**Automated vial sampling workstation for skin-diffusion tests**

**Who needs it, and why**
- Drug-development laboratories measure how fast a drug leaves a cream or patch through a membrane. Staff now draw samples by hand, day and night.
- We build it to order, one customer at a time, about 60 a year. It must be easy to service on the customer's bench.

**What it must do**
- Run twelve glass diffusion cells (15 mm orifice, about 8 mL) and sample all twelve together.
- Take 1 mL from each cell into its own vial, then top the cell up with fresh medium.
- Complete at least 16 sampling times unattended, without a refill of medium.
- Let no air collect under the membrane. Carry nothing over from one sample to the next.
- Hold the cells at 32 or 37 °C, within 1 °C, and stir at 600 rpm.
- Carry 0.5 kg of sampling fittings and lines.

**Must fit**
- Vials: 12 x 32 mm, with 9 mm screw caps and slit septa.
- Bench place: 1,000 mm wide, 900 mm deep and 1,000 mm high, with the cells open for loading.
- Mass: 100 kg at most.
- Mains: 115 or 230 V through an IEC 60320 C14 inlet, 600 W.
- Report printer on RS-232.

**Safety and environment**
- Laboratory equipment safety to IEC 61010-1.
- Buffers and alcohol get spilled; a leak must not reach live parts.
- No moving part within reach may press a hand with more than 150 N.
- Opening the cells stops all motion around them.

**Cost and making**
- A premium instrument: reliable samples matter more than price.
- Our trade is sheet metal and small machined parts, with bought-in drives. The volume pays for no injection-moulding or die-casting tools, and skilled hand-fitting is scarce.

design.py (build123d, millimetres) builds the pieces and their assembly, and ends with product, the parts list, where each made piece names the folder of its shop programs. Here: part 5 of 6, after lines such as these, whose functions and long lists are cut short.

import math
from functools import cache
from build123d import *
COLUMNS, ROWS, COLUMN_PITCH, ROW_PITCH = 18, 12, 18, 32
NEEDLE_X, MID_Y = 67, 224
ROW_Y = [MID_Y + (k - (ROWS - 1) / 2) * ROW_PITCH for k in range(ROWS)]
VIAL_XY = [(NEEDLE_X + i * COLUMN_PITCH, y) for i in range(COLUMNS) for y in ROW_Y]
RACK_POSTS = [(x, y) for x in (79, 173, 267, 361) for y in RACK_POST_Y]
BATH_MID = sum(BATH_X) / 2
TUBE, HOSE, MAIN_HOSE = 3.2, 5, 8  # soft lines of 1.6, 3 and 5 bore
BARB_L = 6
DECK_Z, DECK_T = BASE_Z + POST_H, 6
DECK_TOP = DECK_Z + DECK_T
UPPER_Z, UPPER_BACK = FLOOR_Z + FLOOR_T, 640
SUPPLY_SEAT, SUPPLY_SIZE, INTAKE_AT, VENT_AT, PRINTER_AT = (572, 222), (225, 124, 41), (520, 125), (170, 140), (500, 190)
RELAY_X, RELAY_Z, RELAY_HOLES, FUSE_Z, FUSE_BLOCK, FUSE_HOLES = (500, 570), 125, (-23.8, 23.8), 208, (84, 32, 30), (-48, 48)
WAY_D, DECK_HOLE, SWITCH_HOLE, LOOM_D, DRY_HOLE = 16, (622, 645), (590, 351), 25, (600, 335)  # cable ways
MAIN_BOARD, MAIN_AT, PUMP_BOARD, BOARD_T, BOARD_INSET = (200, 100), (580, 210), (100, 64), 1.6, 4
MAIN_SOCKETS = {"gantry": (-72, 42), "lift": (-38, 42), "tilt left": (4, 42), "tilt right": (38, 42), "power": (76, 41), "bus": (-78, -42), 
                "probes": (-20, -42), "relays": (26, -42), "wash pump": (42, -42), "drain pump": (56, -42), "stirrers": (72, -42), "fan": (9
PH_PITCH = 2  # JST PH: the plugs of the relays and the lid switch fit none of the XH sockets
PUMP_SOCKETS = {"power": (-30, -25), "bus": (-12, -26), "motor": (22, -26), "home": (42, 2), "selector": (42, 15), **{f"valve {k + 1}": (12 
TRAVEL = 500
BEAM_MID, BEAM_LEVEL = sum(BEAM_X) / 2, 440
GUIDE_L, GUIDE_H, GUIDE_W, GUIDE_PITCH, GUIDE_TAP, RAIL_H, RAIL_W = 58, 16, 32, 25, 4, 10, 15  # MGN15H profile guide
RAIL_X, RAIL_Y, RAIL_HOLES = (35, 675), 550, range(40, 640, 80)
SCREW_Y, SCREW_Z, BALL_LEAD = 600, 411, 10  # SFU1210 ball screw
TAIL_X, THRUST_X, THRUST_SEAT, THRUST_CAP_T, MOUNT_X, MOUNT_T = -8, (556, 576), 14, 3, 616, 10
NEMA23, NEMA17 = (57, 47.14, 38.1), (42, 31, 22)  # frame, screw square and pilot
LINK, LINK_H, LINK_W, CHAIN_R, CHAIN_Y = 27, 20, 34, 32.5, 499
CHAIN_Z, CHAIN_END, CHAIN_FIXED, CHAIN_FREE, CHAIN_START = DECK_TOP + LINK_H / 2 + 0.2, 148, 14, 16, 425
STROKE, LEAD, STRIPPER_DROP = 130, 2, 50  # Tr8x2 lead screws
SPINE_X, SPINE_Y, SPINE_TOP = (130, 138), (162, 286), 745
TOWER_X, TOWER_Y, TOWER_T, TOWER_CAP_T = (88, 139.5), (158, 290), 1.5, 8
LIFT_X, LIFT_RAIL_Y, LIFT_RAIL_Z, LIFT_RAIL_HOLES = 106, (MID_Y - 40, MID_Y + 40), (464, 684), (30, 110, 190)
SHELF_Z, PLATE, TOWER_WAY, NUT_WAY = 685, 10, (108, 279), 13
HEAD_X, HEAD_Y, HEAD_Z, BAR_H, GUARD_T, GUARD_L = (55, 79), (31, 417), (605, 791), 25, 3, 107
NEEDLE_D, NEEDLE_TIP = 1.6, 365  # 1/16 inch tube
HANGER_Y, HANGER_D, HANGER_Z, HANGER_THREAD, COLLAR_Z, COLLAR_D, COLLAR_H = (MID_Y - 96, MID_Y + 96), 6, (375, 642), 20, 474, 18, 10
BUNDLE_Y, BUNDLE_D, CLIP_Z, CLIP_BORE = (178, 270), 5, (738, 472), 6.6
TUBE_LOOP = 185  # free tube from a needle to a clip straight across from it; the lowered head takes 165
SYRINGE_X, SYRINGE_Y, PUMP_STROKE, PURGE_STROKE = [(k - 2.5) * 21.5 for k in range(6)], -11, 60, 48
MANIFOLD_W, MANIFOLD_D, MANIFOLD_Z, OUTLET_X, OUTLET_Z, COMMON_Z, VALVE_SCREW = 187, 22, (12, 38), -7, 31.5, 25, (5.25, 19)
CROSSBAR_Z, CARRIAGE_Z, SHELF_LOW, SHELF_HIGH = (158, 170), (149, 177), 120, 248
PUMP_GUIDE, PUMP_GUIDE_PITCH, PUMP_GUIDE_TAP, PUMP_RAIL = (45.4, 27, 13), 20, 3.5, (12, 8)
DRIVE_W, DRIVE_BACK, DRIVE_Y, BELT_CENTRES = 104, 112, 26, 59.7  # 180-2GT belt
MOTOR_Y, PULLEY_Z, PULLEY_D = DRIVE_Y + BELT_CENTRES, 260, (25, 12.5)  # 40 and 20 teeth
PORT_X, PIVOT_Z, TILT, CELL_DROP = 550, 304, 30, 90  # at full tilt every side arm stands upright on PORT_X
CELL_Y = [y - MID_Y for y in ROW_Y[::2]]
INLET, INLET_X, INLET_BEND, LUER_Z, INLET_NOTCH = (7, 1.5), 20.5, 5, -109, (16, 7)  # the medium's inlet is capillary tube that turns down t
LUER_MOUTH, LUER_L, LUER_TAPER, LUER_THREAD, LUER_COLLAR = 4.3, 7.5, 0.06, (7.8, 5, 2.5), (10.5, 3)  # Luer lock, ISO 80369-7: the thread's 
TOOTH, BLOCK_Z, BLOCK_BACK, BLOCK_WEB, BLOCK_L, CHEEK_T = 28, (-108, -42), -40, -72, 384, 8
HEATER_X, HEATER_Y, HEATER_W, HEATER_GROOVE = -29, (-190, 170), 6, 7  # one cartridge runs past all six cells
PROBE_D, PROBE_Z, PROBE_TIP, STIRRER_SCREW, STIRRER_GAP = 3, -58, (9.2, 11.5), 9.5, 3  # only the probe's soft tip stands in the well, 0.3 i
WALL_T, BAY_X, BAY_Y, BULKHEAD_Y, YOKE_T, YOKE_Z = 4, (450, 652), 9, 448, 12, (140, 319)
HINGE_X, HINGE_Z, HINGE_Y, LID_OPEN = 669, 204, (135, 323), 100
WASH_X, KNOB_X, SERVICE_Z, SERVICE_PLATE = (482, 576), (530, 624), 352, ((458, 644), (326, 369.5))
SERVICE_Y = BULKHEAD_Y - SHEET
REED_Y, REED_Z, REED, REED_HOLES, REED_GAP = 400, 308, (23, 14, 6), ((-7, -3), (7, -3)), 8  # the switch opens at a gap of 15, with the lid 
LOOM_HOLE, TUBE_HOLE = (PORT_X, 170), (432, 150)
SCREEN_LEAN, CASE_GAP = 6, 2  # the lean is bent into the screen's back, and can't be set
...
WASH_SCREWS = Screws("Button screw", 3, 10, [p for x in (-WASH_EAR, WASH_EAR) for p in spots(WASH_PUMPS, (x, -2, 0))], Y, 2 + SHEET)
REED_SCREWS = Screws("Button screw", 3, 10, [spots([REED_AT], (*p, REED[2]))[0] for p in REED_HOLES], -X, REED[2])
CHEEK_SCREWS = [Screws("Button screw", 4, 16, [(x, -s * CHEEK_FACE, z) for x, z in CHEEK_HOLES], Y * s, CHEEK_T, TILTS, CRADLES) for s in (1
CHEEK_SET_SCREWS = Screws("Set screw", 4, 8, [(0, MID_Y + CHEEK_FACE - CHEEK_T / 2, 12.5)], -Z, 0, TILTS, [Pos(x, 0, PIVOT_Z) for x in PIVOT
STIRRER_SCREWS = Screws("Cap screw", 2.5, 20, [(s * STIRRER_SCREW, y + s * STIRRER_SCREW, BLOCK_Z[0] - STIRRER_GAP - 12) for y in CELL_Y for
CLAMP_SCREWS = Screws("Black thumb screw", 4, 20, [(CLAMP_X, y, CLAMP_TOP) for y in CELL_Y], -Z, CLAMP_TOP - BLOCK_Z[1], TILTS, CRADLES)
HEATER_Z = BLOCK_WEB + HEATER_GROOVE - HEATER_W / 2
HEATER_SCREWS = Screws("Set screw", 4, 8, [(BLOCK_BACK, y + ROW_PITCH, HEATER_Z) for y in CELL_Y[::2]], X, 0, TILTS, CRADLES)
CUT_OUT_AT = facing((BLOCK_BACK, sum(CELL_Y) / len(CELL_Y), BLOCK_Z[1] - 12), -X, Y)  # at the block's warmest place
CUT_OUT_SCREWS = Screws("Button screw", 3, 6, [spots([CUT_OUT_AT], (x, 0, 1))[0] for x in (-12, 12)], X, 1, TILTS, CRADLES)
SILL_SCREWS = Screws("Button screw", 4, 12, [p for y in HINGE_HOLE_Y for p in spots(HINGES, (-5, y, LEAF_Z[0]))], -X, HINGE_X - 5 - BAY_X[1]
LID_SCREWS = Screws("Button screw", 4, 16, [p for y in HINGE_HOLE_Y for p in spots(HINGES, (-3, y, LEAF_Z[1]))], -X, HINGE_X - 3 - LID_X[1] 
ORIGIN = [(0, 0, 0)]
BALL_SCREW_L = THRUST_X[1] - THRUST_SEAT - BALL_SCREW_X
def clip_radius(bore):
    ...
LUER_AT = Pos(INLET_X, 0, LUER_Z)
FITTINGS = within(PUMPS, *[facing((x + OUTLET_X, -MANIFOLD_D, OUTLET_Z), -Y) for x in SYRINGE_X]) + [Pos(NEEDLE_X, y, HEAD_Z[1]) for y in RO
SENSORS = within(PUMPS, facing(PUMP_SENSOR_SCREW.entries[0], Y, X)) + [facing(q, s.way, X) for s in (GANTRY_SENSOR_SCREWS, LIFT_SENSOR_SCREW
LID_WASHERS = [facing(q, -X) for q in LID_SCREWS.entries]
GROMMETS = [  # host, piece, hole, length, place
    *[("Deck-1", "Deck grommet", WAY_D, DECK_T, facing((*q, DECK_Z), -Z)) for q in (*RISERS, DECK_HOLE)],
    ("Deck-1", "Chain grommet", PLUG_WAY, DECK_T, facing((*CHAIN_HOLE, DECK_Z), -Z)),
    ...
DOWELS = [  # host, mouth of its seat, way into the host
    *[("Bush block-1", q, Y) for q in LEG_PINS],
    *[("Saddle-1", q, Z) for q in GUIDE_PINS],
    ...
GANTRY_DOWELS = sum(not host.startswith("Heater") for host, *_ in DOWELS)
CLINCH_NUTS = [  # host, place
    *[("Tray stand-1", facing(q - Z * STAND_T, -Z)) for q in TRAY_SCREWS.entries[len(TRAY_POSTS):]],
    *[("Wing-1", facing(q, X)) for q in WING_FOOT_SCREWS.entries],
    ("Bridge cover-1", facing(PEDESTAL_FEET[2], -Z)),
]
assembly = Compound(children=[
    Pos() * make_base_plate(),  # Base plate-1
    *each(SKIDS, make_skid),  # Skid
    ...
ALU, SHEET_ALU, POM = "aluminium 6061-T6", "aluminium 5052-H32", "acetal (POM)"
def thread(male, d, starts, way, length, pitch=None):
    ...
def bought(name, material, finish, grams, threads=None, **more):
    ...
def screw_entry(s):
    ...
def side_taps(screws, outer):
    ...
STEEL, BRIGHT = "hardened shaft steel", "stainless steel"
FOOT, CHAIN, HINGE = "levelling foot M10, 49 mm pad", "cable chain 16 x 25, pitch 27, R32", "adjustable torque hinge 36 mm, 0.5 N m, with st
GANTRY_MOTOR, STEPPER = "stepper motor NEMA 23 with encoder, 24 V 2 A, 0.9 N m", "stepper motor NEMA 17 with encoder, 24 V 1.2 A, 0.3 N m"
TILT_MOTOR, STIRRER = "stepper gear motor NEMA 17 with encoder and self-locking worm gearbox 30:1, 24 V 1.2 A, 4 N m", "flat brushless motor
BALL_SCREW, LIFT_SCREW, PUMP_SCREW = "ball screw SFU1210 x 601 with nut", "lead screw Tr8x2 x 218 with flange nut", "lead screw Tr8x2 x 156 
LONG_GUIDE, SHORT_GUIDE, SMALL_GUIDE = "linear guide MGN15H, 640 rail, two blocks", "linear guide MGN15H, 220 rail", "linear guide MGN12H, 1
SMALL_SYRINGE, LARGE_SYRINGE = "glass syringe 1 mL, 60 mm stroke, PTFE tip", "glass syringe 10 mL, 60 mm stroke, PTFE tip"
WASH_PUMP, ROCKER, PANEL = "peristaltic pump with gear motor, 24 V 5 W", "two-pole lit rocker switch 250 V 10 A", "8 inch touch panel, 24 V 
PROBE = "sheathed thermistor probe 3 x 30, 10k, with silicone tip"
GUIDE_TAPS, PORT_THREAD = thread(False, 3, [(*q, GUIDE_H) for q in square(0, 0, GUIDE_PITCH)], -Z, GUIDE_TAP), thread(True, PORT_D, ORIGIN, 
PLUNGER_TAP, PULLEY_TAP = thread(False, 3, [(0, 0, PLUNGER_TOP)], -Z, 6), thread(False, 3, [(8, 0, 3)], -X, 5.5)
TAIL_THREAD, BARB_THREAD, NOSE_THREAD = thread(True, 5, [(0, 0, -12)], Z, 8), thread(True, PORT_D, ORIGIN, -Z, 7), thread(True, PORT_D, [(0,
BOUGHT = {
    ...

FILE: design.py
    "Pump rail": bought(SMALL_GUIDE, STEEL, BRIGHT, 72), "Pump guide": bought(SMALL_GUIDE, STEEL, BRIGHT, 54, thread(False, 3, [(*q, PUMP_GUIDE[2]) for q in square(0, 0, PUMP_GUIDE_PITCH)], -Z, PUMP_GUIDE_TAP)),
    "Ball screw": bought(BALL_SCREW, STEEL, BRIGHT, 480, thread(True, 8, [(0, 0, BALL_SCREW_L + THRUST_SEAT - 1)], Z, 8)), "Ball nut": bought(BALL_SCREW, STEEL, BRIGHT, 120),
    "Lift screw": bought(LIFT_SCREW, "stainless steel 304", BRIGHT, 67, TAIL_THREAD), "Lift nut": bought(LIFT_SCREW, "phosphor bronze", "brass", 13),
    "Pump screw": bought(PUMP_SCREW, "stainless steel 304", BRIGHT, 44, TAIL_THREAD), "Pump nut": bought(PUMP_SCREW, "phosphor bronze", "brass", 42),
    "Gantry coupling": bought("beam coupling 25 x 30, 8 to 8", ALU, "aluminium", 32, side_taps(GANTRY_COUPLING_SCREWS, 25)),
    "Lift coupling": bought("beam coupling 18 x 25, 5 to 5", ALU, "aluminium", 14, side_taps(LIFT_COUPLING_SCREWS, 18)),
    "Gantry motor": bought(GANTRY_MOTOR, "mild steel S235", "black paint", 790), "Gantry rotor": bought(GANTRY_MOTOR, "steel C45", BRIGHT, 17),
    "Stepper motor": bought(STEPPER, "mild steel S235", "black paint", 315, thread(False, 3, [(*q, 0) for q in square(0, 0, NEMA17[1])], -Z, 6)), "Stepper rotor": bought(STEPPER, "steel C45", BRIGHT, 6.7),
    "Screw pulley": bought("timing pulley 2GT, 40 teeth, 5 bore", ALU, "aluminium", 16, PULLEY_TAP), "Motor pulley": bought("timing pulley 2GT, 20 teeth, 5 bore", ALU, "aluminium", 6, PULLEY_TAP),
    "Pump belt": bought("toothed belt 180-2GT-6", "rubber CR", "black rubber", 2),
    "Chain anchor": bought(CHAIN, "PA6-GF30", "black plastic", 5), "Chain link": bought(CHAIN, "PA6-GF30", "black plastic", 6), "Chain end": bought(CHAIN, "PA6-GF30", "black plastic", 7),
    "Sensor": bought("reflective optical limit sensor 5 V, 1 to 10 mm", "PBT-GF30", "black plastic", 3, thread(False, 4, ORIGIN, Z, 8)),
    "Sensor spacer": bought("spacer 7 x 4.2 x 13", ALU, "aluminium", 0.9),
    **{f"{use} clip": bought(f"nylon P-clip {bore}", "PA6", "white plastic", 1) for use, bore in (("Tube", 6.6), ("Hose", 2 * HOSE), ("Drain", HOSE + TUBE))},
    "Collar": bought("chromed steel shaft collar 6 x 18 x 10", "steel C45", "chrome", 17, thread(False, 4, [(-COLLAR_D / 2, 0, COLLAR_H / 2)], X, 6)),
    "Catch magnet": bought("NdFeB ring magnet 18 x 7 x 10, N42, nickel plated", "sintered steel", "nickel", 16),  # NdFeB is listed as sintered steel
    "Needle": bought("sampling needle 1/16 inch x 430", "stainless steel 316", BRIGHT, 5), "Fitting": bought("tube adapter 1/4-28 with ferrule, push-in for 1/16 inch tube", POM, "white plastic", 1, PORT_THREAD),
    "Media fitting": bought("flangeless tube nut 1/4-28 with ferrule, for 1/8 inch tube", POM, "white plastic", 1, PORT_THREAD),
    "Bath barb": bought("hose barb 1/4-28 with FKM face seal, for 1.6 bore", "PP", "white plastic", 0.6, BARB_THREAD),
    "Overflow barb": bought("hose barb 1/4-28 with FKM face seal, for 3 bore", "PP", "white plastic", 0.6, BARB_THREAD),
    "Bath elbow": bought("swivel elbow barb 1/4-28 with FKM face seal, for 1.6 bore", "PP", "white plastic", 1, BARB_THREAD),
    "Selector": bought("six-way tube distributor with three-way solenoid valve, 24 V 2.5 W", "PP", "black plastic", 55),
    # Two FKM O-rings, squeezed by a fifth, seal each valve; its screws are set in thread-locker at 0.07 N m (140 N, 15 MPa under the head)
    "Valve": bought("three-way solenoid diaphragm valve, PTFE, 24 V 2.5 W, relieving to its third port at 3 bar", "PPS-GF40", "black plastic", 38, thread(False, 2.5, [(s * VALVE_SCREW[0], 0, VALVE_SCREW[1]) for s in (-1, 1)], Y, 10)),
    "Syringe seal": bought("PTFE seal washer for a 1/4-28 syringe port, 5.4 x 1.5 x 2", "PTFE", "white plastic", 0.1),
    "Media barrel": bought(LARGE_SYRINGE, "glass", "#8d99a6 clear", 32, NOSE_THREAD), "Media plunger": bought(LARGE_SYRINGE, "stainless steel 316", BRIGHT, 26, PLUNGER_TAP),
    "Sample barrel": bought(SMALL_SYRINGE, "glass", "#8d99a6 clear", 16, NOSE_THREAD), "Sample plunger": bought(SMALL_SYRINGE, "stainless steel 316", BRIGHT, 8, PLUNGER_TAP),
    "Hinge foot": bought(HINGE, POM, "black plastic", 14), "Hinge leaf": bought(HINGE, POM, "black plastic", 6),
    "Tilt motor": bought(TILT_MOTOR, ALU, "dark grey paint", 520, thread(False, 4, [(x, 0, z) for x, z in square(0, 0, 32)], Y, 8)), "Tilt shaft": bought(TILT_MOTOR, "steel C45", BRIGHT, 43),
    "Heater": bought("square cartridge heater 6 x 6 x 360, 24 V 150 W, leads at right angles", "stainless steel 304", BRIGHT, 65),
    "Thermal cut-out": bought("thermal cut-out KSD301, 60 C 10 A, reset by hand", "bakelite", "black plastic", 5),
    "Cell probe": bought(PROBE, "stainless steel 316", BRIGHT, 1), "Probe tip": bought(PROBE, "silicone", "grey rubber", 0.02),  # it lies on the cell's glass, 10 below the membrane, and not in the medium
    "Stirrer spacer": bought("nylon spacer 5 x 2.7 x 3", "PA6", "white plastic", 0.05),  # keeps the motor's heat, about 0.3 W with so small a bar, out of the block
    "Stirrer motor": bought(STIRRER, "mild steel S235", "dark grey paint", 24), "Stirrer rotor": bought(STIRRER, "steel C45", BRIGHT, 1),
    "Drive magnet": bought("NdFeB disc magnet 15 x 3, magnetised across", "sintered steel", "nickel", 4),  # NdFeB is listed as sintered steel
    "Stir bar": bought("PTFE magnetic stir bar 3 x 10", "PTFE", "white plastic", 0.3),
    "Cell": bought("glass diffusion cell 8 mL, 15 mm orifice, with needle port and Luer-lock inlet", "glass", "clear", 23, thread(True, LUER_THREAD[0], [LUER_AT.position], Z, *LUER_THREAD[1:])),
    "Luer connector": bought("male Luer-lock connector with barb for 1.6 bore", "PP", "white plastic", 0.5, thread(False, LUER_THREAD[0], ORIGIN, Z, *LUER_THREAD[1:])),
    "Cell pad": bought("round silicone thermal pad 19 x 0.5", "silicone", "grey rubber", 0.2), "Membrane": bought("test membrane 25 mm", "PP", "white plastic", 0.1, prop=True),
    "Wash pump": bought(WASH_PUMP, "PC", "#d4434a plastic", 95), "Wash rotor": bought(WASH_PUMP, POM, "#f5a052 plastic", 6),
    "Fuse holder": bought("panel fuse holder M10 with 8 A heater fuse", "bakelite", "black plastic", 7, thread(True, 10, ORIGIN, -Z, 10)),
    "Column bush": bought("polymer sleeve bearing 22 x 24 x 6", POM, "dark grey plastic", 0.6),
    "Touch panel": bought(PANEL, "PC-ABS", "black plastic", 850, thread(False, 4, SCREEN_SCREWS.entries, -Y, 10)), "Display": bought(PANEL, "glass", "#b8c6e2 plastic", 90),
    "Pilot lens": bought(PANEL, "PC", "#37c04a plastic", 0.01),
    "Stop pin": {"bought": "ISO2338 6x20"}, "Earth stud": {"bought": "STUD M4x10"}, "Clinch nut M3": {"bought": "CLINCH M3"},
    "Valve O-ring": {"bought": "ORING 2.5x1"}, "Lid magnet": bought("self-adhesive actuator magnet of the flat reed switch", "PBT-GF30", "white plastic", 4),
    "Dowel": {"bought": "ISO2338 4x12"}, "Manifold dowel": {"bought": "ISO2338 4x16"}, "Lock nut M4": {"bought": "ISO10511 M4"}, "Lock nut M5": {"bought": "ISO7040 M5"}, "Clinch nut": {"bought": "CLINCH M4"},
    "Washer M2.5": {"bought": "ISO7089 M2.5", "finish": "blackened steel"}, "Washer M3": {"bought": "ISO7089 M3"}, "Washer M4": {"bought": "ISO7089 M4"}, "Thin nut M8": {"bought": "ISO4035 M8"}, "Thin nut M16": bought("thin nut M16 x 1", "stainless steel 304", BRIGHT, 18, thread(False, NECK_D, ORIGIN, Z, 8, 1)),
    **{f"Nut M{d}": {"bought": f"ISO4032 M{d}"} for d in (3, 4, 6, 10)},
    **{f"Bearing {size} {part}": {"bought": f"BEARING {size}"} for size in (608, 625, 6800) for part in ("inner", "outer")},
    **{piece: screw_entry(s) for piece, (s, _) in FITTED.items()},
}


def some(piece, count, group=0, first=0):
    """The names of count copies: the group-th run of that many, after the first ones."""
    return [f"{piece}-{first + group * count + k + 1}" for k in range(count)]


def copy(k, *pieces):
    return [f"{piece}-{k + 1}" for piece in pieces]


def bearing(size, k):
    return copy(k, f"Bearing {size} inner", f"Bearing {size} outer")


def syringes(k, part):
    return some(f"{'Media' if k < 2 else 'Sample'} {part}", 6, k % 2)


# ---------------------------------------------------------------- bodies, joints and drives
BODIES = {
    "frame": ["Base plate-1"],
    "gantry": copy(0, "Bush block", "Leg", "Knee plate", "Knee hood", "Beam", "Tongue", "Riser", "Saddle", "Ball nut", "Chain end", "Spine", "Spine shim", "Tower foot", "Foot cap", "Motor shelf", "Tower cap", "Tower cover", "Needle guide", "Tower grommet", "Shelf grommet")
    + some("Dowel", GANTRY_DOWELS) + some("Ball bush 16", 2) + some("Gantry guide", 2) + some("Lift rail", 2) + some("Tube clip", 5) + some("Catch magnet", 2) + some("Sensor", 2, 3) + ["Hose clip-3", "Stepper motor-5", "Bearing 625 outer-9"],
    "gantry screw": copy(0, "Ball screw", "Thin nut M8", "Gantry coupling", "Gantry rotor") + some("Bearing 608 inner", 3),
    "lift": copy(0, "Lift slide", "Lift nut", "Home flag", "Needle bar", "Carrier bar", "Long guard") + some("Lift guide", 2) + some("Head stile", 2) + some("End guard", 2) + some("Side guard", 2)
    + some("Sensor flag", 2) + some("Needle", ROWS) + some("Fitting", ROWS, 1),
    "lift screw": ["Lift screw-1", "Lock nut M5-1", "Lift coupling-1", "Stepper rotor-5", "Bearing 625 inner-9"],
    "stripper": ["Stripper bar-1"] + some("Hanger rod", 2) + some("Nut M6", 2) + some("Collar", 4),
    "lid": ["Lid-1", "Lid magnet-1"] + some("Hinge leaf", 2) + some("Washer M4", 4) + some("Lock nut M4", 4),
    "screen": copy(0, "Column", "Thin nut M16", "Screen case", "Screen back", "Touch panel", "Display", "Pilot lens") + some("Column bush", 2),
}
JOINTS, COUPLES, DRIVES = [], [], []


def joint(name, kind, on, at, axis, span=None, **more):
    JOINTS.append({"name": name, "type": kind, "on": on, "moves": name, "at": list(Vector(at)), "axis": list(axis), **({"range": list(span)} if span else {}), **more})


def drive(name, by, rated, peak, speed):
    DRIVES.append({"joint": name, "by": by, "rated": rated, "peak": peak, "speed": speed})


def screw_drive(name, lead, screw, nut):
    COUPLES.append({"follows": f"{name} screw", "drive": name, "ratio": -360 / lead, "between": [screw, nut], "unit": True})


PORT_TRAVEL, BATH_TRAVEL = PORT_X - NEEDLE_X, BATH_MID - NEEDLE_X

joint("gantry", "slide", "frame", (BEAM_MID, RAIL_Y, DECK_TOP + RAIL_H), X, (0, TRAVEL))
joint("gantry screw", "hinge", "frame", (THRUST_X[0], SCREW_Y, SCREW_Z), X)
screw_drive("gantry", BALL_LEAD, "Ball screw-1", "Ball nut-1")
drive("gantry", ["Gantry motor-1", "Gantry rotor-1"], 120, 140, 150)  # the driver is set to 0.25 N m, so that a hand in the way stalls it
joint("lift", "slide", "gantry", (SPINE_X[0] - RAIL_H, MID_Y, SLIDE_MID), Z, (-STROKE, 0), after={"gantry": BATH_TRAVEL})  # the whole stroke is for the bath
joint("lift screw", "hinge", "gantry", (LIFT_X, MID_Y, SHELF_Z), Z)
screw_drive("lift", LEAD, "Lift screw-1", "Lift nut-1")
drive("lift", ["Stepper motor-5", "Stepper rotor-5"], 110, 120, 20)  # the driver is set to 0.11 N m on the way up and 0.06 on the way down, a third of it left after the screw's friction: 97 N on a hand with the head's weight
joint("stripper", "slide", "lift", (NEEDLE_X, MID_Y, HEAD_Z[0]), Z, (0, STROKE - STRIPPER_DROP))
for k, (name, at) in enumerate(zip(PLUNGERS, PUMPS)):
    BODIES[name] = copy(k, "Pump carriage", "Crossbar", "Pump nut") + some("Pump guide", 2, k) + syringes(k, "plunger")
    BODIES[f"{name} screw"] = copy(k, "Pump screw", "Screw pulley") + copy(k + 1, "Lock nut M5") + some("Bearing 625 inner", 2, k)
    BODIES[f"{name} rotor"] = copy(k, "Stepper rotor", "Motor pulley")
    joint(name, "slide", "frame", at.position + (0, DRIVE_Y, CARRIAGE_Z[0]), Z, (0, PUMP_STROKE))
    joint(f"{name} screw", "hinge", "frame", at.position + (0, DRIVE_Y, SHELF_HIGH), Z)
    joint(f"{name} rotor", "hinge", "frame", at.position + (0, MOTOR_Y, SHELF_HIGH), Z)
    screw_drive(name, LEAD, *copy(k, "Pump screw", "Pump nut"))
    COUPLES.append({"follows": f"{name} rotor", "drive": f"{name} screw", "between": copy(k, "Motor pulley", "Screw pulley"), "belt": f"Pump belt-{k + 1}"})
    drive(name, copy(k, "Stepper motor", "Stepper rotor"), *((400, 600) if k < 2 else (100, 120)), 5)  # the drivers of the 1 mL banks are turned down
for k, (name, at, way) in enumerate(zip(TILTS, CRADLES, (-Y, Y))):
    BODIES[name] = copy(k, "Heater block", "Heater", "Tilt shaft", "Stub shaft", "Thermal cut-out") + some("Cheek", 2, k) + some("Dowel", 4, k, GANTRY_DOWELS) + some("Stirrer spacer", 12, k) + some("Bearing 6800 inner", 2, k)
    BODIES[name] += [n for piece in ("Cell probe", "Probe tip", "Stirrer motor", "Cell pad", "Cell", "Luer connector", "Membrane", "Donor", "Clamp spacer", "Cell clamp", "Stir bar") for n in some(piece, 6, k)]
    joint(name, "hinge", "frame", at.position, way, (0, TILT))
    drive(name, copy(k, "Tilt motor", "Tilt shaft"), 3, 4, 10)  # it creeps onto its stop at low current, which takes up the worm's backlash
STIRRERS = [f"stirrer {k + 1}" for k in range(len(CELLS))]
for k, (name, at) in enumerate(zip(STIRRERS, CELLS)):
    BODIES[name] = copy(k, "Stirrer rotor", "Magnet hub", "Drive magnet")
    joint(name, "hinge", TILTS[k // 6], at.position + Z * BLOCK_Z[0], Z)
    drive(name, copy(k, "Stirrer motor", "Stirrer rotor"), 0.006, 0.012, 3600)
for k, (name, at) in enumerate(zip(("wash pump", "drain pump"), WASH_PUMPS)):
    BODIES[name] = copy(k, "Wash rotor")
    joint(name, "hinge", "frame", at.position, Y)
    drive(name, copy(k, "Wash pump", "Wash rotor"), 0.08, 0.15, 600)
joint("lid", "hinge", "frame", HINGES[0].position, Y, (0, LID_OPEN), holds_by=["Hinge foot-1", "Hinge leaf-1"])
joint("screen", "hinge", "frame", COLUMN_AT.position, Z, (-SWIVEL, SWIVEL), holds_by=[COLUMN_KNOB.names[0][0], "Pedestal-1"])
CHAIN_BODIES = [f"chain {k + 1}" for k in range(CHAIN_FREE)]


def chain_bends(travel):
    headings = chain(travel)[1]
    return [b - a for a, b in zip([0] + headings, headings)]


for k, (name, on, (x, z), bent) in enumerate(zip(CHAIN_BODIES, ["frame"] + CHAIN_BODIES, chain()[0], chain_bends(0))):
    BODIES[name] = copy(CHAIN_FIXED + k, "Chain link")
    joint(name, "hinge", on, (x, CHAIN_Y, z), -Y, (-round(bent, 2), round(50 - bent, 2)), limp=True)
for s in SCREW_SETS:
    for body, names in zip(s.bodies, s.names):
        BODIES[body] += names

# ---------------------------------------------------------------- joins
GROMMET_NAMES = [f"{g[1]}-{[h[1] for h in GROMMETS[:k + 1]].count(g[1])}" for k, g in enumerate(GROMMETS)]
JOINS = [[vial, "Rack floor-1", "rests"] for vial in some("Vial", len(VIAL_XY))] + [["Tank-1", "Base plate-1", "rests"], ["Mains switch-1", "Wing-1", "snap"], ["Display-1", "Touch panel-1", "glue"]]
JOINS += [["Pilot lens-1", "Touch panel-1", "glue"], ["Lid magnet-1", "Lid-1", "glue"], ["Earth stud-1", "Wing-1", "press"], ["Clinch nut M3-1", "Bridge cover-1", "press"]]
JOINS += [[*copy(k, "Cover top", "Media cover"), "glue"] for k in (0, 1)]
JOINS += [[post, "Tray-1", "rests"] for post in some("Rack post", len(RACK_POSTS))]
JOINS += [[f"Dowel-{k + 1}", host, "press"] for k, (host, *_) in enumerate(DOWELS)] + [[pin, "Yoke-1", "press"] for pin in some("Stop pin", 2)]  # m6 in H7; drawn at the nominal size
JOINS += [[bush, "Bush block-1", "glue"] for bush in some("Ball bush 16", 2)] + [[buffer, "Front rod-1", "press"] for buffer in some("Buffer", 2)]
JOINS += [[bush, "Column-1", "press"] for bush in some("Column bush", 2)]
JOINS += [["Tank neck-1", "Tank-1", "weld"], ["Tank seal-1", "Tank-1", "press"], ["Tank connector-1", "Tank seal-1", "press"]]
JOINS += [[f"Clinch nut-{k + 1}", host, "press"] for k, (host, _) in enumerate(CLINCH_NUTS)]
JOINS += [[name, host, "press"] for name, (host, *_) in zip(GROMMET_NAMES, GROMMETS)]  # their second lip, which snaps behind the wall, is left out
JOINS += [[*pair, "crimp"] for pair in zip(some("Needle", ROWS), some("Fitting", ROWS, 1))]  # a ferrule grips the needle, and lets go when the adapter is loosened
JOINS += [[f"Chain link-{k + 1}", f"Chain link-{k}" if k else "Chain anchor-1", "linked"] for k in range(CHAIN_FIXED)]  # the links that never leave the deck snap onto each other's studs and could bend like the rest


def seat_bearing(size, k, shaft, housing):
    # The bought shafts' k5 journals are drawn at their nominal size
    JOINS.extend([ring_, mate, "press"] for ring_, mate in zip(bearing(size, k), (shaft, housing)))


for k, housing in enumerate(("Tail bracket-1", "Thrust bracket-1", "Thrust bracket-1")):
    seat_bearing(608, k, "Ball screw-1", housing)
seat_bearing(625, 8, "Lift screw-1", "Tower foot-1")
for k in range(len(PUMPS)):
    seat_bearing(625, 2 * k, *copy(k, "Pump screw", "Pump lower shelf"))
    JOINS += [[bearing(625, 2 * k + 1)[1], f"Pump upper shelf-{k + 1}", "press"]]  # the screw's upper journal floats in its bearing
    JOINS += [[pin, f"Pump face-{k + 1}", "press"] for pin in some("Manifold dowel", 2, k)]
FRONT_CHEEKS = ["Cheek-1", "Cheek-4"]
for k in range(len(CRADLES)):
    seat_bearing(6800, 2 * k, f"Stub shaft-{k + 1}", "Yoke-1")
    seat_bearing(6800, 2 * k + 1, f"Tilt shaft-{k + 1}", "Bulkhead-1")
    JOINS += [[f"Stub shaft-{k + 1}", FRONT_CHEEKS[k], "press"]] + [[probe, f"Heater block-{k + 1}", "glue"] for probe in some("Cell probe", 6, k)]
for k in range(len(CELLS)):
    JOINS += [[*copy(k, "Magnet hub", "Stirrer rotor"), "glue"], [*copy(k, "Drive magnet", "Magnet hub"), "glue"], [*copy(k, "Stir bar", "Cell"), "rests"]]  # the bar spins with the magnet under it


# ---------------------------------------------------------------- order of assembly
def put(names, way=Z, travel=60):
    return [{"put": [names] if isinstance(names, str) else names, "from": list(way), "travel": travel}]


def first(names):
    return [{"put": [names] if isinstance(names, str) else names}]


def tighten(*sets, k=None):
    """Each set of screws, in its k-th frame or in all."""
    ways = [(s, names, at.position - (at * Pos(s.way)).position) for s in sets for i, (names, at) in enumerate(zip(s.names, s.frames)) if k in (None, i)]
    return [step for s, names, way in ways for step in put(names, way, s.length + 4)]


def unit(name, steps, way=Z, travel=60):
    """Built on the bench, then put in as one."""
    return [{"group": name, "steps": steps}] + put(f"@{name}", way, travel)


def singly(names, way=Z, travel=60):
    return [step for name in names for step in put(name, way, travel)]


def with_bearings(housing, size, *rings):
    return first(housing) + [step for k, way in rings for step in put(bearing(size, k), way, 12)]


def pump_steps(k):
    face, low, high, carriage, bar, manifold, shield, card, belt = copy(k, "Pump face", "Pump lower shelf", "Pump upper shelf", "Pump carriage", "Crossbar", "Manifold", "Pump shield", "Pump board", "Pump belt")
    return (first(face) + put(some("Manifold dowel", 2, k), -Y, 12) + put(some("Post", 2, k), Y) + tighten(FACE_SCREWS, k=k) + put(copy(k, "Sensor"), Y) + tighten(PUMP_SENSOR_SCREW, k=k)
            + unit(f"lower shelf {k + 1}", with_bearings(low, 625, (2 * k, Z)) + put(copy(k + 1, "Foot cap")) + tighten(FOOT_CAP_SCREWS, k=k + 1), Y) + tighten(LOW_SHELF_SCREWS, k=k)
            + (put(copy(k - 2, "Syringe backing"), -Y) + tighten(BACKING_SCREWS, k=k - 2) if k > 1 else [])
            + put(some("Pump rail", 2, k), Y) + tighten(PUMP_RAIL_SCREWS, k=k) + put(some("Pump guide", 2, k), Z, 120) + put(carriage, Y) + tighten(CARRIAGE_SCREWS, k=k)
            + put(copy(k, "Pump screw", "Pump nut"), Z, 150) + tighten(PUMP_NUT_SCREWS, k=k) + put(copy(k + 1, "Lock nut M5"), -Z, 20)
            + unit(f"upper shelf {k + 1}", with_bearings(high, 625, (2 * k + 1, -Z)) + put(copy(k, "Stepper motor", "Stepper rotor"), -Z) + put(some("Washer M3", 4, k)) + tighten(PUMP_MOTOR_SCREWS, k=k), Z, 100)
            + tighten(HIGH_SHELF_SCREWS, k=k) + put(copy(k, "Screw pulley", "Motor pulley")) + tighten(BIG_PULLEY_SCREW, SMALL_PULLEY_SCREW, k=k)
            + [{"put": [belt], "in_place": "wound"}]  # looped over the pulleys with the motor slack, then tensioned
            + put(copy(k, "Selector"), Y) + tighten(FEED_SCREWS, k=k) + put(manifold, -Y) + put(some("Washer M2.5", 6, k), -Y, 5) + tighten(MANIFOLD_SCREWS, k=k)
            + [step for i in range(6 * k, 6 * k + 6) for step in unit(f"valve {i + 1}", first(copy(i, "Valve")) + put(some("Valve O-ring", 2, i), -Y, 5), Y)] + tighten(VALVE_SCREWS, k=k) + put(some("Media fitting" if k < 2 else "Fitting", 6, k % 2), -Y)
            + put(some("Syringe seal", 6, k), Z, 12) + [step for pair in zip(syringes(k, "barrel"), syringes(k, "plunger")) for step in put(list(pair))]
            + put(bar, -Y) + tighten(CROSSBAR_SCREWS, PLUNGER_SCREWS, k=k) + put(some("Shield spacer", 4, k), -Y) + put(shield, -Y) + tighten(SHIELD_SCREWS, k=k)
            + put(some("Spacer", 4, k, 30), -Z, 20) + put(card, -Z, 20) + tighten(PUMP_BOARD_SCREWS, k=k)
            + (unit(f"closed cover {k + 1}", first(copy(k, "Media cover")) + put(copy(k, "Cover top"), Z, 20), -Y) if k < 2 else put(copy(k - 2, "Sample cover"), -Y))
            + tighten(COVER_SCREWS[k // 2], k=k % 2))


def cradle_steps(k):
    ends, back = ((-Y, Y), -X) if k == 0 else ((Y, -Y), X)
    steps = first(f"Heater block-{k + 1}") + put(f"Heater-{k + 1}", -Z) + put(copy(k, "Thermal cut-out"), back) + tighten(HEATER_SCREWS, CUT_OUT_SCREWS, k=k)
    steps += [step for i in range(6 * k, 6 * k + 6) for step in put(copy(i, "Cell probe", "Probe tip"), back)]
    for i, (cheek, screws, way) in enumerate(zip(some("Cheek", 2, k), CHEEK_SCREWS, ends)):
        steps += put(some("Dowel", 2, 2 * k + i, GANTRY_DOWELS), way, 12) + put(cheek, way) + tighten(screws, k=k)
    steps += put(f"Stub shaft-{k + 1}", -Y) + put(some("Stirrer spacer", 12, k), -Z, 10)
    for i in range(6 * k, 6 * k + 6):
        steps += unit(f"stirrer unit {i + 1}", first(copy(i, "Stirrer motor", "Stirrer rotor")) + singly(copy(i, "Magnet hub", "Drive magnet"), Z, 15), -Z, 30)
    steps += tighten(STIRRER_SCREWS, k=k)
    for piece in ("Cell pad", "Cell", "Stir bar", "Membrane", "Donor", "Clamp spacer", "Cell clamp"):
        steps += put(some(piece, 6, k), Z, 100)
    return steps + tighten(CLAMP_SCREWS, k=k) + put(some("Luer connector", 6, k), -Z, 20)


def earthing(k, way):
    return singly(copy(k, "Toothed washer", "Earth lug"), way, 12)


BASE_STEPS = (first("Base plate-1") + put(some("Tray post", 2)) + tighten(TRAY_POST_FEET) + put(some("Skid", 2), -Z) + tighten(*SKID_SCREWS)
              + [step for k in range(4) for step in unit(f"foot {k + 1}", first(copy(k, "Foot pad", "Foot stud")) + put(f"Nut M10-{k + 1}"), -Z)]
              + unit("front guide", first("Bush block-1") + put("Ball bush 16-1", -X) + put("Ball bush 16-2", X) + put(some("Dowel", 2), -Y) + put("Front rod-1", X, 700)
                     + singly(copy(0, "Buffer", "Rod end block"), -X) + singly(copy(1, "Buffer", "Rod end block"), X)) + tighten(END_SCREWS)
              + earthing(0, Z) + put(some("Hose clip", 2) + ["Drain clip-1", "Medium header-1"]) + tighten(BASE_EARTH, WASTE_CLIP_SCREWS, HEADER_SCREWS))
BULKHEAD_STEPS = (with_bearings("Bulkhead-1", 6800, (1, -Y), (3, -Y)) + put(some("Sensor spacer", 2), -Y) + put(some("Sensor", 2, 4), -Y) + tighten(TILT_SENSOR_SCREWS)
                  + put("Service plate-1", -Y) + put(some("Fuse holder", 2) + ["Bulkhead grommet-1"], -Y) + put(some("Heater relay", 2) + ["Fuse block-1"], Y) + tighten(RELAY_SCREWS, FUSE_SCREWS)
                  + [step for k in (0, 1) for step in put(copy(k, "Tilt motor", "Tilt shaft"), Y) + put(copy(k, "Wash pump", "Wash rotor"), -Y, 80)] + tighten(TILT_MOTOR_SCREWS, WASH_SCREWS))

LEFT_WALL_STEPS = (first("Left wall-1") + put(["Partition grommet-1", "Lid switch-1"] + some("Spacer", 6, first=24), X) + put("Controller board-1", X) + tighten(REED_SCREWS, MAIN_BOARD_SCREWS))
RIGHT_WALL_STEPS = first("Right wall-1") + put(["Mains grommet-1", "Power supply-1"], -X) + tighten(SUPPLY_SCREWS)
CELL_STEPS = (unit("service wall", BULKHEAD_STEPS, Z, 300) + tighten(BULKHEAD_FEET)
              + unit("cradles", [{"group": f"cradle {k + 1}", "steps": cradle_steps(k)} for k in (0, 1)] + with_bearings("Yoke-1", 6800, (0, Y), (2, Y)) + put(some("Stop pin", 2), Y, 15)
                     + put("@cradle 1", Y, 12) + [{"put": ["@cradle 2"], "path": [[0, 12, 0], [100, 0, 0]]}], -Y) + tighten(CHEEK_SET_SCREWS)
              + unit("left side", LEFT_WALL_STEPS, -X) + tighten(LEFT_WALL_SCREWS) + unit("right side", RIGHT_WALL_STEPS, X) + tighten(RIGHT_WALL_SCREWS, RIGHT_WALL_DOMES) + put("Fascia-1", -Y) + tighten(FASCIA_SCREWS))
DRIVE_STEPS = (first(["Ball screw-1", "Ball nut-1"]) + unit("pinned saddle", first("Saddle-1") + put(some("Dowel", 2, 1), -Z, 12) + put(some("Dowel", 2, 2), Z, 12), X, 600) + tighten(BALL_NUT_SCREWS)
               + unit("tail bearing", with_bearings("Tail bracket-1", 608, (0, X)), -X) + unit("thrust bearing", first("Thrust bracket-1") + put(bearing(608, 1), X, 20) + put(bearing(608, 2), X, 12), X)
               + singly(["Thin nut M8-1", "Thrust cap-1"], X) + tighten(THRUST_CAP_SCREWS) + put("Gantry coupling-1", X)
               + unit("gantry motor unit", first("Motor bracket-1") + put(["Gantry motor-1", "Gantry rotor-1"], X) + tighten(GANTRY_MOTOR_SCREWS), X) + tighten(GANTRY_COUPLING_SCREWS))
WING_STEPS = (first("Wing-1") + put(some("Clinch nut", 2, 1), X, 5) + put("Earth stud-1", Z, 12) + earthing(4, -Z) + put("Nut M4-2", -Z, 12) + put(["Mains switch-1", "Switch rocker-1"], -Y))
DECK_STEPS = (first("Deck-1") + put(some("Deck grommet", 3) + ["Chain grommet-1"], -Z, 12) + put("Gantry rail-1") + tighten(RAIL_SCREWS) + put(some("Gantry guide", 2), X, 660)
              + put(some("Pillar", len(PILLARS))) + tighten(PILLAR_FEET) + put(some("Sensor", 2, 2)) + tighten(GANTRY_SENSOR_SCREWS)
              + earthing(1, -Z) + tighten(DECK_EARTH) + unit("switch wing", WING_STEPS, X) + tighten(WING_SCREWS) + put(some("Nut M3", 2), -Z, 10)
              + unit("gantry drive", DRIVE_STEPS, Z, 100) + tighten(TAIL_FEET, THRUST_FEET, MOUNT_FEET, SADDLE_SCREWS) + put(some("Bridge frame", len(FRAMES)), Y, 100) + tighten(FRAME_FEET))
CABINET_STEPS = (unit("pump 1", pump_steps(0), Z, 320) + unit("pump 2", pump_steps(1), Z, 320) + put(some("Post", 4, first=8), Z, 300) + tighten(POST_FEET, *REAR_POST_SCREWS)
                 + unit("bridge", DECK_STEPS, Z, 320) + tighten(POST_HEADS, BULKHEAD_HEAD) + earthing(2, -X) + put(WING_FOOT_SCREWS.names[0] + WALL_EARTH.names[0], -X)
                 + put("Left panel-1", -X) + tighten(LEFT_SCREWS) + put("Bridge panel-1", Z, 100) + tighten(BRIDGE_SCREWS))
TANK_STEPS = first("Tank-1") + singly(["Tank seal-1", "Tank connector-1"], -X, 22) + singly(["Tank neck-1", "Tank cap-1"], Z, 20)
TRAY_STEPS = (first("Tray-1") + put(some("Rack pin", 2)) + tighten(RACK_PIN_SCREWS)
              + unit("bath", first("Wash bath-1") + put(["Bath barb-1", "Overflow barb-1"], Y) + put("Bath elbow-1", X)) + tighten(BATH_SCREWS))
VIAL_RACK_STEPS = (first("Rack floor-1") + put(some("Rack post", 12), -Z) + put(some("Spacer", 12)) + put("Rack grid-1") + put(some("Spacer", 12, 1)) + put("Rack grid-2") + tighten(RACK_SCREWS))
RACK_STEPS = (unit("stand", first("Tray stand-1") + put(some("Clinch nut", 2), -Z, 10), Z, 200) + tighten(STAND_FEET) + unit("tray", TRAY_STEPS, Z, 200) + tighten(TRAY_SCREWS)
              + unit("tank", TANK_STEPS, -X, 420) + unit("rack", VIAL_RACK_STEPS, Z, 100)
              + put(some("Vial", len(VIAL_XY))) + put(some("Vial cap", len(VIAL_XY)), Z, 20))
TOWER_STEPS = (first("Beam-1") + put(some("Dowel", 2, 4), Z, 12) + put("Knee plate-1", X) + tighten(KNEE_BEAM_SCREWS)
               + unit("comb", first("Needle guide-1") + put(some("Catch magnet", 2), -Z, 15) + tighten(CATCH_SCREWS), -X) + tighten(COMB_SCREWS) + put("Chain end-1", X) + tighten(CHAIN_END_SCREWS)
               + unit("foot bearing", with_bearings("Tower foot-1", 625, (8, Z)) + put("Foot cap-1") + tighten(FOOT_CAP_SCREWS, k=0)) + tighten(TOWER_FOOT_SCREWS) + singly(["Spine shim-1", "Spine-1"], X) + tighten(SPINE_SCREWS)
               + put(some("Lift rail", 2), -X) + tighten(LIFT_RAIL_SCREWS) + put(some("Lift guide", 2), Z, 160)
               + unit("flagged slide", first("Lift slide-1") + put("Sensor flag-1", -Z) + put("Sensor flag-2") + tighten(*SENSOR_FLAG_SCREWS), -X) + tighten(SLIDE_SCREWS)
               + put(["Lift screw-1", "Lift nut-1"], Z, 300) + tighten(LIFT_NUT_SCREWS) + put("Lock nut M5-1", -Z, 40) + put("Lift coupling-1", Z, 100)
               + unit("lift motor unit", first("Motor shelf-1") + put("Shelf grommet-1") + put(["Stepper motor-5", "Stepper rotor-5"]) + tighten(LIFT_MOTOR_SCREWS), Z, 100) + tighten(SHELF_SCREWS, LIFT_COUPLING_SCREWS)
               + put("Tower cover-1", X, 80) + put("Tower grommet-1", Y, 10) + put(some("Sensor", 2, 3), -X) + tighten(LIFT_SENSOR_SCREWS, TOWER_FRONT_SCREW, TOWER_REAR_SCREW) + put(some("Tube clip", 4), X) + tighten(CLIP_SCREWS)
               + put(["Tube clip-5", "Hose clip-3"], -Z) + tighten(BEAM_CLIP_SCREWS) + put("Tower cap-1") + tighten(TOWER_CAP_SCREWS) + put("Home flag-1", -Y) + tighten(FLAG_SCREW)
               + unit("head frame", first("Carrier bar-1") + put(some("Head stile", 2)) + tighten(STILE_FOOT_SCREWS) + put("Needle bar-1") + tighten(STILE_TOP_SCREWS), -X) + tighten(HEAD_SCREWS)
               + put(some("Collar", 4), -X) + unit("stripper unit", first("Stripper bar-1") + put(some("Hanger rod", 2)) + put(some("Nut M6", 2), Z, 280), -Z, 300) + tighten(COLLAR_SCREWS)
               + put(some("Fitting", ROWS, 1)) + put(some("Needle", ROWS), Z, 450) + put(some("Side guard", 2), X) + put("Long guard-1", -X) + tighten(SIDE_GUARD_SCREWS, LONG_GUARD_SCREWS)
               + put("End guard-1", -Y) + put("End guard-2", Y) + tighten(END_GUARD_SCREWS, END_GUARD_KNOBS))
GANTRY_STEPS = (put("Chain anchor-1") + tighten(ANCHOR_SCREWS) + put("Leg-1", -Y) + tighten(LEG_KNOB) + unit("arm", TOWER_STEPS, Z, 200) + tighten(KNEE_LEG_SCREWS) + put("Knee hood-1", -Y, 200) + tighten(HOOD_SCREWS)
                + unit("pinned riser", first("Riser-1") + put(some("Dowel", 2, 3), Z, 12)) + put("Tongue-1") + tighten(RISER_SCREWS, TONGUE_SCREWS)
                + [{"put": [link], "in_place": "opened"} for link in some("Chain link", len(LINKS))])  # the chain comes in one length and snaps onto its end brackets
UPPER_STEPS = (first("Upper floor-1") + unit("pump 3", pump_steps(2)) + unit("pump 4", pump_steps(3)) + put(some("Post", 2, first=12)) + tighten(UPPER_FEET)
               + put("Upper side-1", -X) + put("Upper side-2", X) + tighten(UPPER_LEFT_SCREWS, UPPER_RIGHT_SCREWS) + put("Upper back-1", Y) + tighten(UPPER_BACK_SCREWS))
SCREEN_STEPS = (first("Column-1") + singly(some("Column bush", 2), -Z, 30) + unit("screen shell", first("Screen case-1") + put("Screen back-1", Y)) + put("Thin nut M16-1", Z, 20) + put(["Touch panel-1", "Display-1", "Pilot lens-1"], -Y.rotate(Axis.X, -SCREEN_LEAN), 80) + tighten(SCREEN_SCREWS))
LID_STEPS = first("Lid-1") + put("Lid magnet-1", X, 10) + [step for k in (0, 1) for step in put(copy(k, "Hinge foot", "Hinge leaf"), X)] + tighten(LID_SCREWS) + put(some("Washer M4", 4), -X, 12) + put(some("Lock nut M4", 4), -X, 12)
CLOSING_STEPS = (unit("roof", first("Bridge cover-1") + put("Clinch nut-5", -Z, 10) + put("Clinch nut M3-1", Y, 10), Z, 100) + put("Pedestal-1") + tighten(PEDESTAL_SCREWS, ROOF_SCREWS, TAB_SCREW) + put("Floor shim-1")
                 + unit("upper housing", UPPER_STEPS, Z, 100) + tighten(FLOOR_SCREWS) + put(some("Floor grommet", 2), Z, 20) + put("Upper roof-1") + tighten(UPPER_HEADS)
                 + unit("back", first("Back panel-1") + put("Fan-1", -Y) + tighten(FAN_SCREWS) + put(some("Lock nut M4", 4, 1), -Y, 12) + put(["Mains inlet-1", "Printer socket-1"], Y) + tighten(INLET_SCREWS, PRINTER_SCREWS) + put(some("Nut M3", 4, first=2), -Y, 10)
                        + tighten(BACK_STUD) + earthing(3, -Y) + put("Nut M4-1", -Y, 12), Y) + tighten(BACK_SCREWS, BACK_TOP_SCREWS)
                 + unit("screen unit", SCREEN_STEPS) + tighten(COLUMN_KNOB, SWIVEL_SCREW) + unit("lid unit", LID_STEPS, X, 250) + tighten(SILL_SCREWS))

# ---------------------------------------------------------------- cables and tubes
# Mains, 115 or 230 V, 10 A: fused inlet -> two-pole rocker switch, which cuts every drive and heater -> power supply.
# Earth goes to the supply, and to a lug on a toothed washer on each of base, deck, right wall, back panel and wing.
# 24 V, 25 A from the power supply, by 4 mm2 leads: to the fuse block (controller 5 A, four pump boards 3 A each), and to two heater circuits (6.3 A each: 8 A fuse, relay, cut-out, cartridge).
# 5 V, 1 A from a converter on each board: processors, driver logic, encoders, limit sensors and cell probes.
# Gantry, lift and both tilt motors: one stepper driver each on the controller, by a ten-core cable that also carries encoder and limit sensors; the lift's runs in the chain.
# A timer steps each at 1/4 step (12 kHz at most), and interrupts count its 200-line encoder. The lid switch is the only way to pull their enable line low: with the lid open, these four stand, whatever the processor does.
# Pump motors with their encoders, home sensors, 24 valves and four selectors: the driver and outputs of each pump's own board; the boards take their orders over the two-wire bus.
# Stirrers (0.15 A in all, 0.75 A at most), wash and drain pumps (0.2 A each): outputs of the controller, gated by the same enable line, so that they too stand with the lid open. Fan and heater relays: outputs of the controller. Touch panel: 24 V and a serial line, through the column. Printer: RS-232.
# Sample lines are PTFE, 1/16 inch with 0.5 bore: 0.65 mL with the needle. Before each sample 0.8 mL is drawn, at 1.5 mm/s, and sent through the bank's selector to waste.
# Leads that share a pin are spliced in the harness, and plugs and hose ties are not drawn
CABLES, WIRE, LIVE, WET = [], "black rubber", "#b02a25 rubber", "white plastic"
TUBE_COLOURS = ["#8e3440 plastic", "#9dbdf0 plastic", "#30343c plastic", "#4f9a6c plastic", "#dba552 plastic", "#eeeeee plastic"]


def on(body, *points):
    return [(body, Vector(q)) for q in points]


def fixed(*points):
    return on("frame", *points)


def carried(at, body, *points):
    return on(body, *[spots([at], q)[0] for q in points])


def cable(d, finish, way):
    """A cable through way; at each point it heads evenly between its neighbours."""
    runs = [(b - a).normalized() for (_, a), (_, b) in zip(way, way[1:])]
    heads = [(a + b).normalized() for a, b in zip(runs[:1] + runs, runs + runs[-1:])]
    CABLES.append({"d": d, "finish": finish, "through": [[body, list(q), list(h)] for (body, q), h in zip(way, heads)]})


def shifted(way, by):
    return [(body, q + by) for body, q in way]


def twin(d, plug, way, pins=(-0.5, 0.5), row=-Z, apart=X, pitch=2.5):
    """A red and a black lead from two pins of a plug, counted from its middle along row, and on side by side."""
    for side, pin, colour in zip((-1, 1), pins, (LIVE, WIRE)):
        cable(d, colour, shifted(plug, row * (pitch * pin)) + shifted(way, apart * (side * 0.55 * d)))


def socket(name, pump=None):
    """The plug in a board's socket, and the straight lead behind it."""
    at, (x, y) = (MAIN_BOARD_AT, MAIN_SOCKETS[name]) if pump is None else (PUMPS[pump] * PUMP_BOARD_AT, PUMP_SOCKETS[name])
    return carried(at, "frame", (x, y, BOARD_T), (x, y, BOARD_T + 22))


def terminal(k):
    """The supply's terminals: three of 24 V, three returns, and from the ninth on live, neutral and earth."""
    return carried(SUPPLY_AT, "frame", *[(SUPPLY_SIZE[0] / 2 - 9, 8 * k - 40, z) for z in (18, 48)])


def fuse(k):
    """The fuse block's five ways."""
    return carried(FUSE_BLOCK_AT, "frame", *[(12 * k - 36, 0, FUSE_BLOCK[2] + z) for z in (0, 24)])


def in_chain(y, z):
    """From the gantry to the anchor."""
    bodies = ["frame"] * CHAIN_FIXED + CHAIN_BODIES
    return [q for k in range(len(LINKS) - 1, -1, -1) if k >= CHAIN_FIXED - 1 or k % 4 == 0 for q in carried(LINKS[k], bodies[k], (LINK / 2, y, z))]


def up_riser(hole, dx, dy):
    return fixed(*[(hole[0] + dx, hole[1] + dy, z) for z in (DECK_Z - 45, DECK_Z - 10, DECK_TOP + 30, UPPER_Z, UPPER_Z + 26)])


def through_bulkhead(k):
    """From the cell bay to the dry room, at the k-th place in the hole."""
    r, a = 1.6 * math.sqrt(k + 0.5), 2.4 * k
    return fixed(*[(LOOM_HOLE[0] + r * math.cos(a), y, LOOM_HOLE[1] + r * math.sin(a)) for y in (BULKHEAD_Y - 12, BULKHEAD_Y + PLATE / 2, BULKHEAD_Y + PLATE + 15)])


def through_partition(k):
    """From the dry room to the pumps, at the k-th place in the hole, and down into a drip loop."""
    u, v = 7 * math.cos(k * math.tau / 9), 7 * math.sin(k * math.tau / 9)
    return fixed(*[(BAY_X[0] + dx, DRY_HOLE[0] + dy + u, DRY_HOLE[1] + dz + v) for dx, dy, dz in ((45, -8, -14), (18, 0, 0), (-2, 0, 0), (-22, 0, 0), (-55, 18, -25))])


def sample_loop(y, clip, lane):
    """From a needle's fitting over the tower to its clip. Near the clip it bows aside, so that each has the slack for the whole stroke."""
    def loop(bow):
        crown = y + math.copysign(bow, clip.Y - y)
        return [Vector(q) for q in ((NEEDLE_X, y, HEAD_Z[1] + 11), (NEEDLE_X + 1, y, HEAD_Z[1] + 21), (NEEDLE_X + 26, crown, HEAD_Z[1] + 40 + lane),
                                    (clip.X - 16, (crown + clip.Y) / 2, HEAD_Z[1] + 18), clip + Z * 24, clip + Z * 5)]

    def length(points):
        return sum((b - a).length for a, b in zip(points, points[1:]))

    points = loop(round(solve(lambda bow: length(loop(bow)) - math.hypot(TUBE_LOOP, clip.Y - y), abs(clip.Y - y) / 3, 200)))
    return on("lift", *points[:2]) + on("gantry", *points[2:])


BEAM_EYES = [at.position - Z * clip_radius(bore) for at, bore in zip(BEAM_CLIPS, (CLIP_BORE, 2 * HOSE))]
for k, y in enumerate(ROW_Y):  # sample lines: needle, tower, beam, chain, manifold
    bank, u, v = k // 6, 1.65 * math.cos(k * math.pi / 3), 1.65 * math.sin(k * math.pi / 3)
    clip_x, clip_y, lane = TOWER_X[1] + 5 + u, BUNDLE_Y[bank] + v, 5.5 * bank
    outlet = FITTINGS[12 + k].position
    clipped = [BEAM_EYES[j] + ((bank - j / 2) * BUNDLE_D - u, dy, v) for j in range(bank, 2) for dy in (-10, 10)]
    cable(NEEDLE_D, TUBE_COLOURS[k % 6],
          sample_loop(y, Vector(clip_x, clip_y, CLIP_Z[0]), 2 * v)
          + on("gantry", (clip_x, clip_y, CLIP_Z[0] - 10),
               (clip_x + 3 - 4 * bank, clip_y, 610), (clip_x, clip_y, CLIP_Z[1] + 10), (clip_x, clip_y, CLIP_Z[1] - 10), (clip_x + 8 * bank, clip_y + 2, 415), (clip_x - 16, clip_y + 6, 381 + u),
               (108 + lane - u, clip_y + 22, 400), (108 + lane - u, clip_y + 44, 416 + v), (108 + lane - u, clip_y + 70, 421 + v), *clipped, (110 + lane - u, 440, 422 + v), (136 - u, CHAIN_Y - 16 + lane, 424 + v), (139 - u, CHAIN_Y - 9 + lane + v, 442))
          + in_chain(-9 + lane + v, u)
          + fixed((30, CHAIN_Y - 9 + lane + v, CHAIN_Z + 4 + u), (12 + u, CHAIN_Y - 14 + lane + v, 415), (10 + u, CHAIN_Y - 22 + lane + v, 455), (26, CHAIN_Y - 34 + lane + v, 476 - u),
                  *[(x, CHAIN_Y - 32 + v, 477 - u) for x in (120, 215)][:2 * bank], outlet + (-7, -21, -3), outlet + (0, -11, 0)))
for k, cell in enumerate(CELLS):  # each cell's medium line, stirrer and probe hang in its own lane, and run low above the floor under the middle of their swing
    body, outlet, u, v = TILTS[k // 6], FITTINGS[k].position, 3.4 * (k % 4 - 1.5), 3.4 * (k // 4 - 1)
    side, y, motor = (-1, 1)[k // 6], cell.position.Y, BLOCK_Z[0] - STIRRER_GAP - 12
    cable(TUBE, WET, fixed(outlet + (0, -11, 0), outlet + (4, -22, 2), outlet + (18, -29, 9), *[(x, TUBE_HOLE[0] + u, TUBE_HOLE[1] + v) for x in (425, 448, 462)],
                           (PORT_X - 20 - 22 * side + u, 430 + u, 106 + v), *[(PORT_X - 28 * side + u, run, 100 + v) for run in (385, y + 70) if y < 300], (PORT_X - 28 * side + u, y + 18, 112 + v), (PORT_X - 20 * side, y + 3, 138))
          + carried(cell, body, *[(INLET_X, 0, LUER_Z - LUER_COLLAR[1] - BARB_L - dz) for dz in (12, 0)]))
    floor = fixed((PORT_X + 6 * side + u, y + 4, 126), (PORT_X + u, y + 20, 120 + v), *[(PORT_X + u, 410, 140 + v)] * (y < 380))
    lead = (carried(cell, body, (0, 0, motor), (0, 0, motor - 10)) + floor + through_bulkhead(k) + fixed((520, 520 + u, 150 + v)))[::-1]
    twin(1, socket("stirrers"), lead, (-1, 0))
    cable(1, "#d9c02c rubber", shifted(socket("stirrers"), Z * -2.5) + shifted(lead, X * 1.7))  # speed
    lead = carried(cell, body, (BLOCK_BACK + 0.5, 0, PROBE_Z), (BLOCK_BACK - 2, 0, PROBE_Z), (BLOCK_BACK - 6, 0, PROBE_Z - 5), (BLOCK_BACK - 3, 0, BLOCK_WEB - 8), (-24, 0, motor + 5), (-6, 0, motor - 12))
    twin(0.8, socket("probes"), (lead + shifted(floor, Z * 3) + through_bulkhead(12 + k) + fixed((520, 515 + u, 188 + v)))[::-1], (k - 6, 6), apart=(X + Y).normalized())

for k, (at, body) in enumerate(zip(CRADLES, TILTS)):  # heater circuits and tilt drives
    x, side, lane = PIVOT_X[k], (-1, 1)[k], CELL_Y[3] - 8
    holder, cut_out = Vector(KNOB_X[k], SERVICE_Y + 24, SERVICE_Z), [spots([CUT_OUT_AT], (dy, 0, 6))[0] for dy in (-8, 8)]
    live, back = [carried(at, body, *[(HEATER_X, HEATER_Y[0] + dy, HEATER_Z - dz) for dz in (HEATER_W / 2, 12)]) for dy in (8, 4)]
    into, out_of = [carried(RELAYS[k], "frame", (14, dy, 23), (14, dy, 40)) for dy in (-14, 14)]
    cable(4, LIVE, terminal(k) + fixed((KNOB_X[k] + (24, -30)[k], 522, 345), holder + (0, 26, 2), holder + Z * 2))
    cable(2.4, LIVE, fixed(holder - Z * 2, holder + (1, 14, -4), holder + (8, 30, -40), holder + (8, 36, -170)) + into[::-1])
    cable(2.4, LIVE, out_of + fixed((PORT_X + 12 * side, 505, 145)) + through_bulkhead(24 + k)[::-1] + fixed((PORT_X + 10 * side, 400, 130)) + carried(at, "frame", (40, lane - 40 * side, -200), (26, lane - 6 * side, -180))
          + carried(at, body, (-28, lane, -118), (BLOCK_BACK - 6, lane, BLOCK_WEB), cut_out[1] + (0, 10, -3), cut_out[1]))
    cable(2.4, LIVE, carried(at, body, cut_out[0], cut_out[0] + (0, -14, -6), (BLOCK_BACK - 3, CELL_Y[2] - 20, -66), (BLOCK_BACK - 3, CELL_Y[0] + 30, -66), (BLOCK_BACK - 6, CELL_Y[0] + 12, -80), (HEATER_X - 8, CELL_Y[0], -90)) + live[::-1])
    cable(2.4, WIRE, back + carried(at, body, (-24, CELL_Y[0] - 8, -118)) + carried(at, "frame", (24, CELL_Y[0] - 6, -168), (30, CELL_Y[0] - 28 * side, -178)) + fixed((PORT_X - 8, 400, 134)) * (k == 0)
          + through_bulkhead(26 + k) + fixed((575, 520, 182), (582, 556 + 8 * k, 295)) + terminal(3 + k)[::-1])
    twin(1.2, socket("relays"), fixed((498, 526, 150)) + carried(RELAYS[k], "frame", (-14, 0, 42), (-14, 0, 23)), (-1, k), pitch=PH_PITCH)
    motor = Vector(x, BULKHEAD_Y + PLATE + 43, PIVOT_Z - 60)
    cable(5, WIRE, socket(body) + fixed((505 + 50 * k, 595, 222 - 25 * k), motor + Y * 30, motor))
    sensor = TILT_SENSOR_SCREWS.entries[k]
    cable(1.5, WIRE, fixed(sensor + (5 * side, -4, -3.5), sensor + (6 * side, 2, -40), sensor + (-20 * side, 0, -90)) + through_bulkhead(28 + k) + fixed((PORT_X + 20 * side, 508, 186), motor + (0, 16, -14), motor))
    twin(1.4, socket(("wash pump", "drain pump")[k]), fixed((498, 530, 200), (WASH_X[k] - 14 * side, 520, 320), (WASH_X[k], SERVICE_Y + 66, SERVICE_Z - 3), (WASH_X[k], SERVICE_Y + 55, SERVICE_Z)))
twin(1, socket("lid"), fixed((500, 545, 260), (520, 512, 190)) + through_bulkhead(30)[::-1] + fixed((470, 432, 185), (BAY_X[0] + 5, 432, 285)) + carried(REED_AT, "frame", (REED[0] / 2 + 10, 0, 3), (REED[0] / 2, 0, 3)), row=Y, pitch=PH_PITCH)
for k, (colour, x) in enumerate(((LIVE, 26), (WIRE, 36))):  # the fuse block's feed and return
    cable(4, colour, terminal(2 + 3 * k) + fixed((566 + 6 * k, 545 + 20 * k, 290)) + carried(FUSE_BLOCK_AT, "frame", (x, 0, FUSE_BLOCK[2] + 26), (x, 0, FUSE_BLOCK[2])))
cable(5, WIRE, fuse(4) + fixed((535, 595, 150)) + socket("power")[::-1])
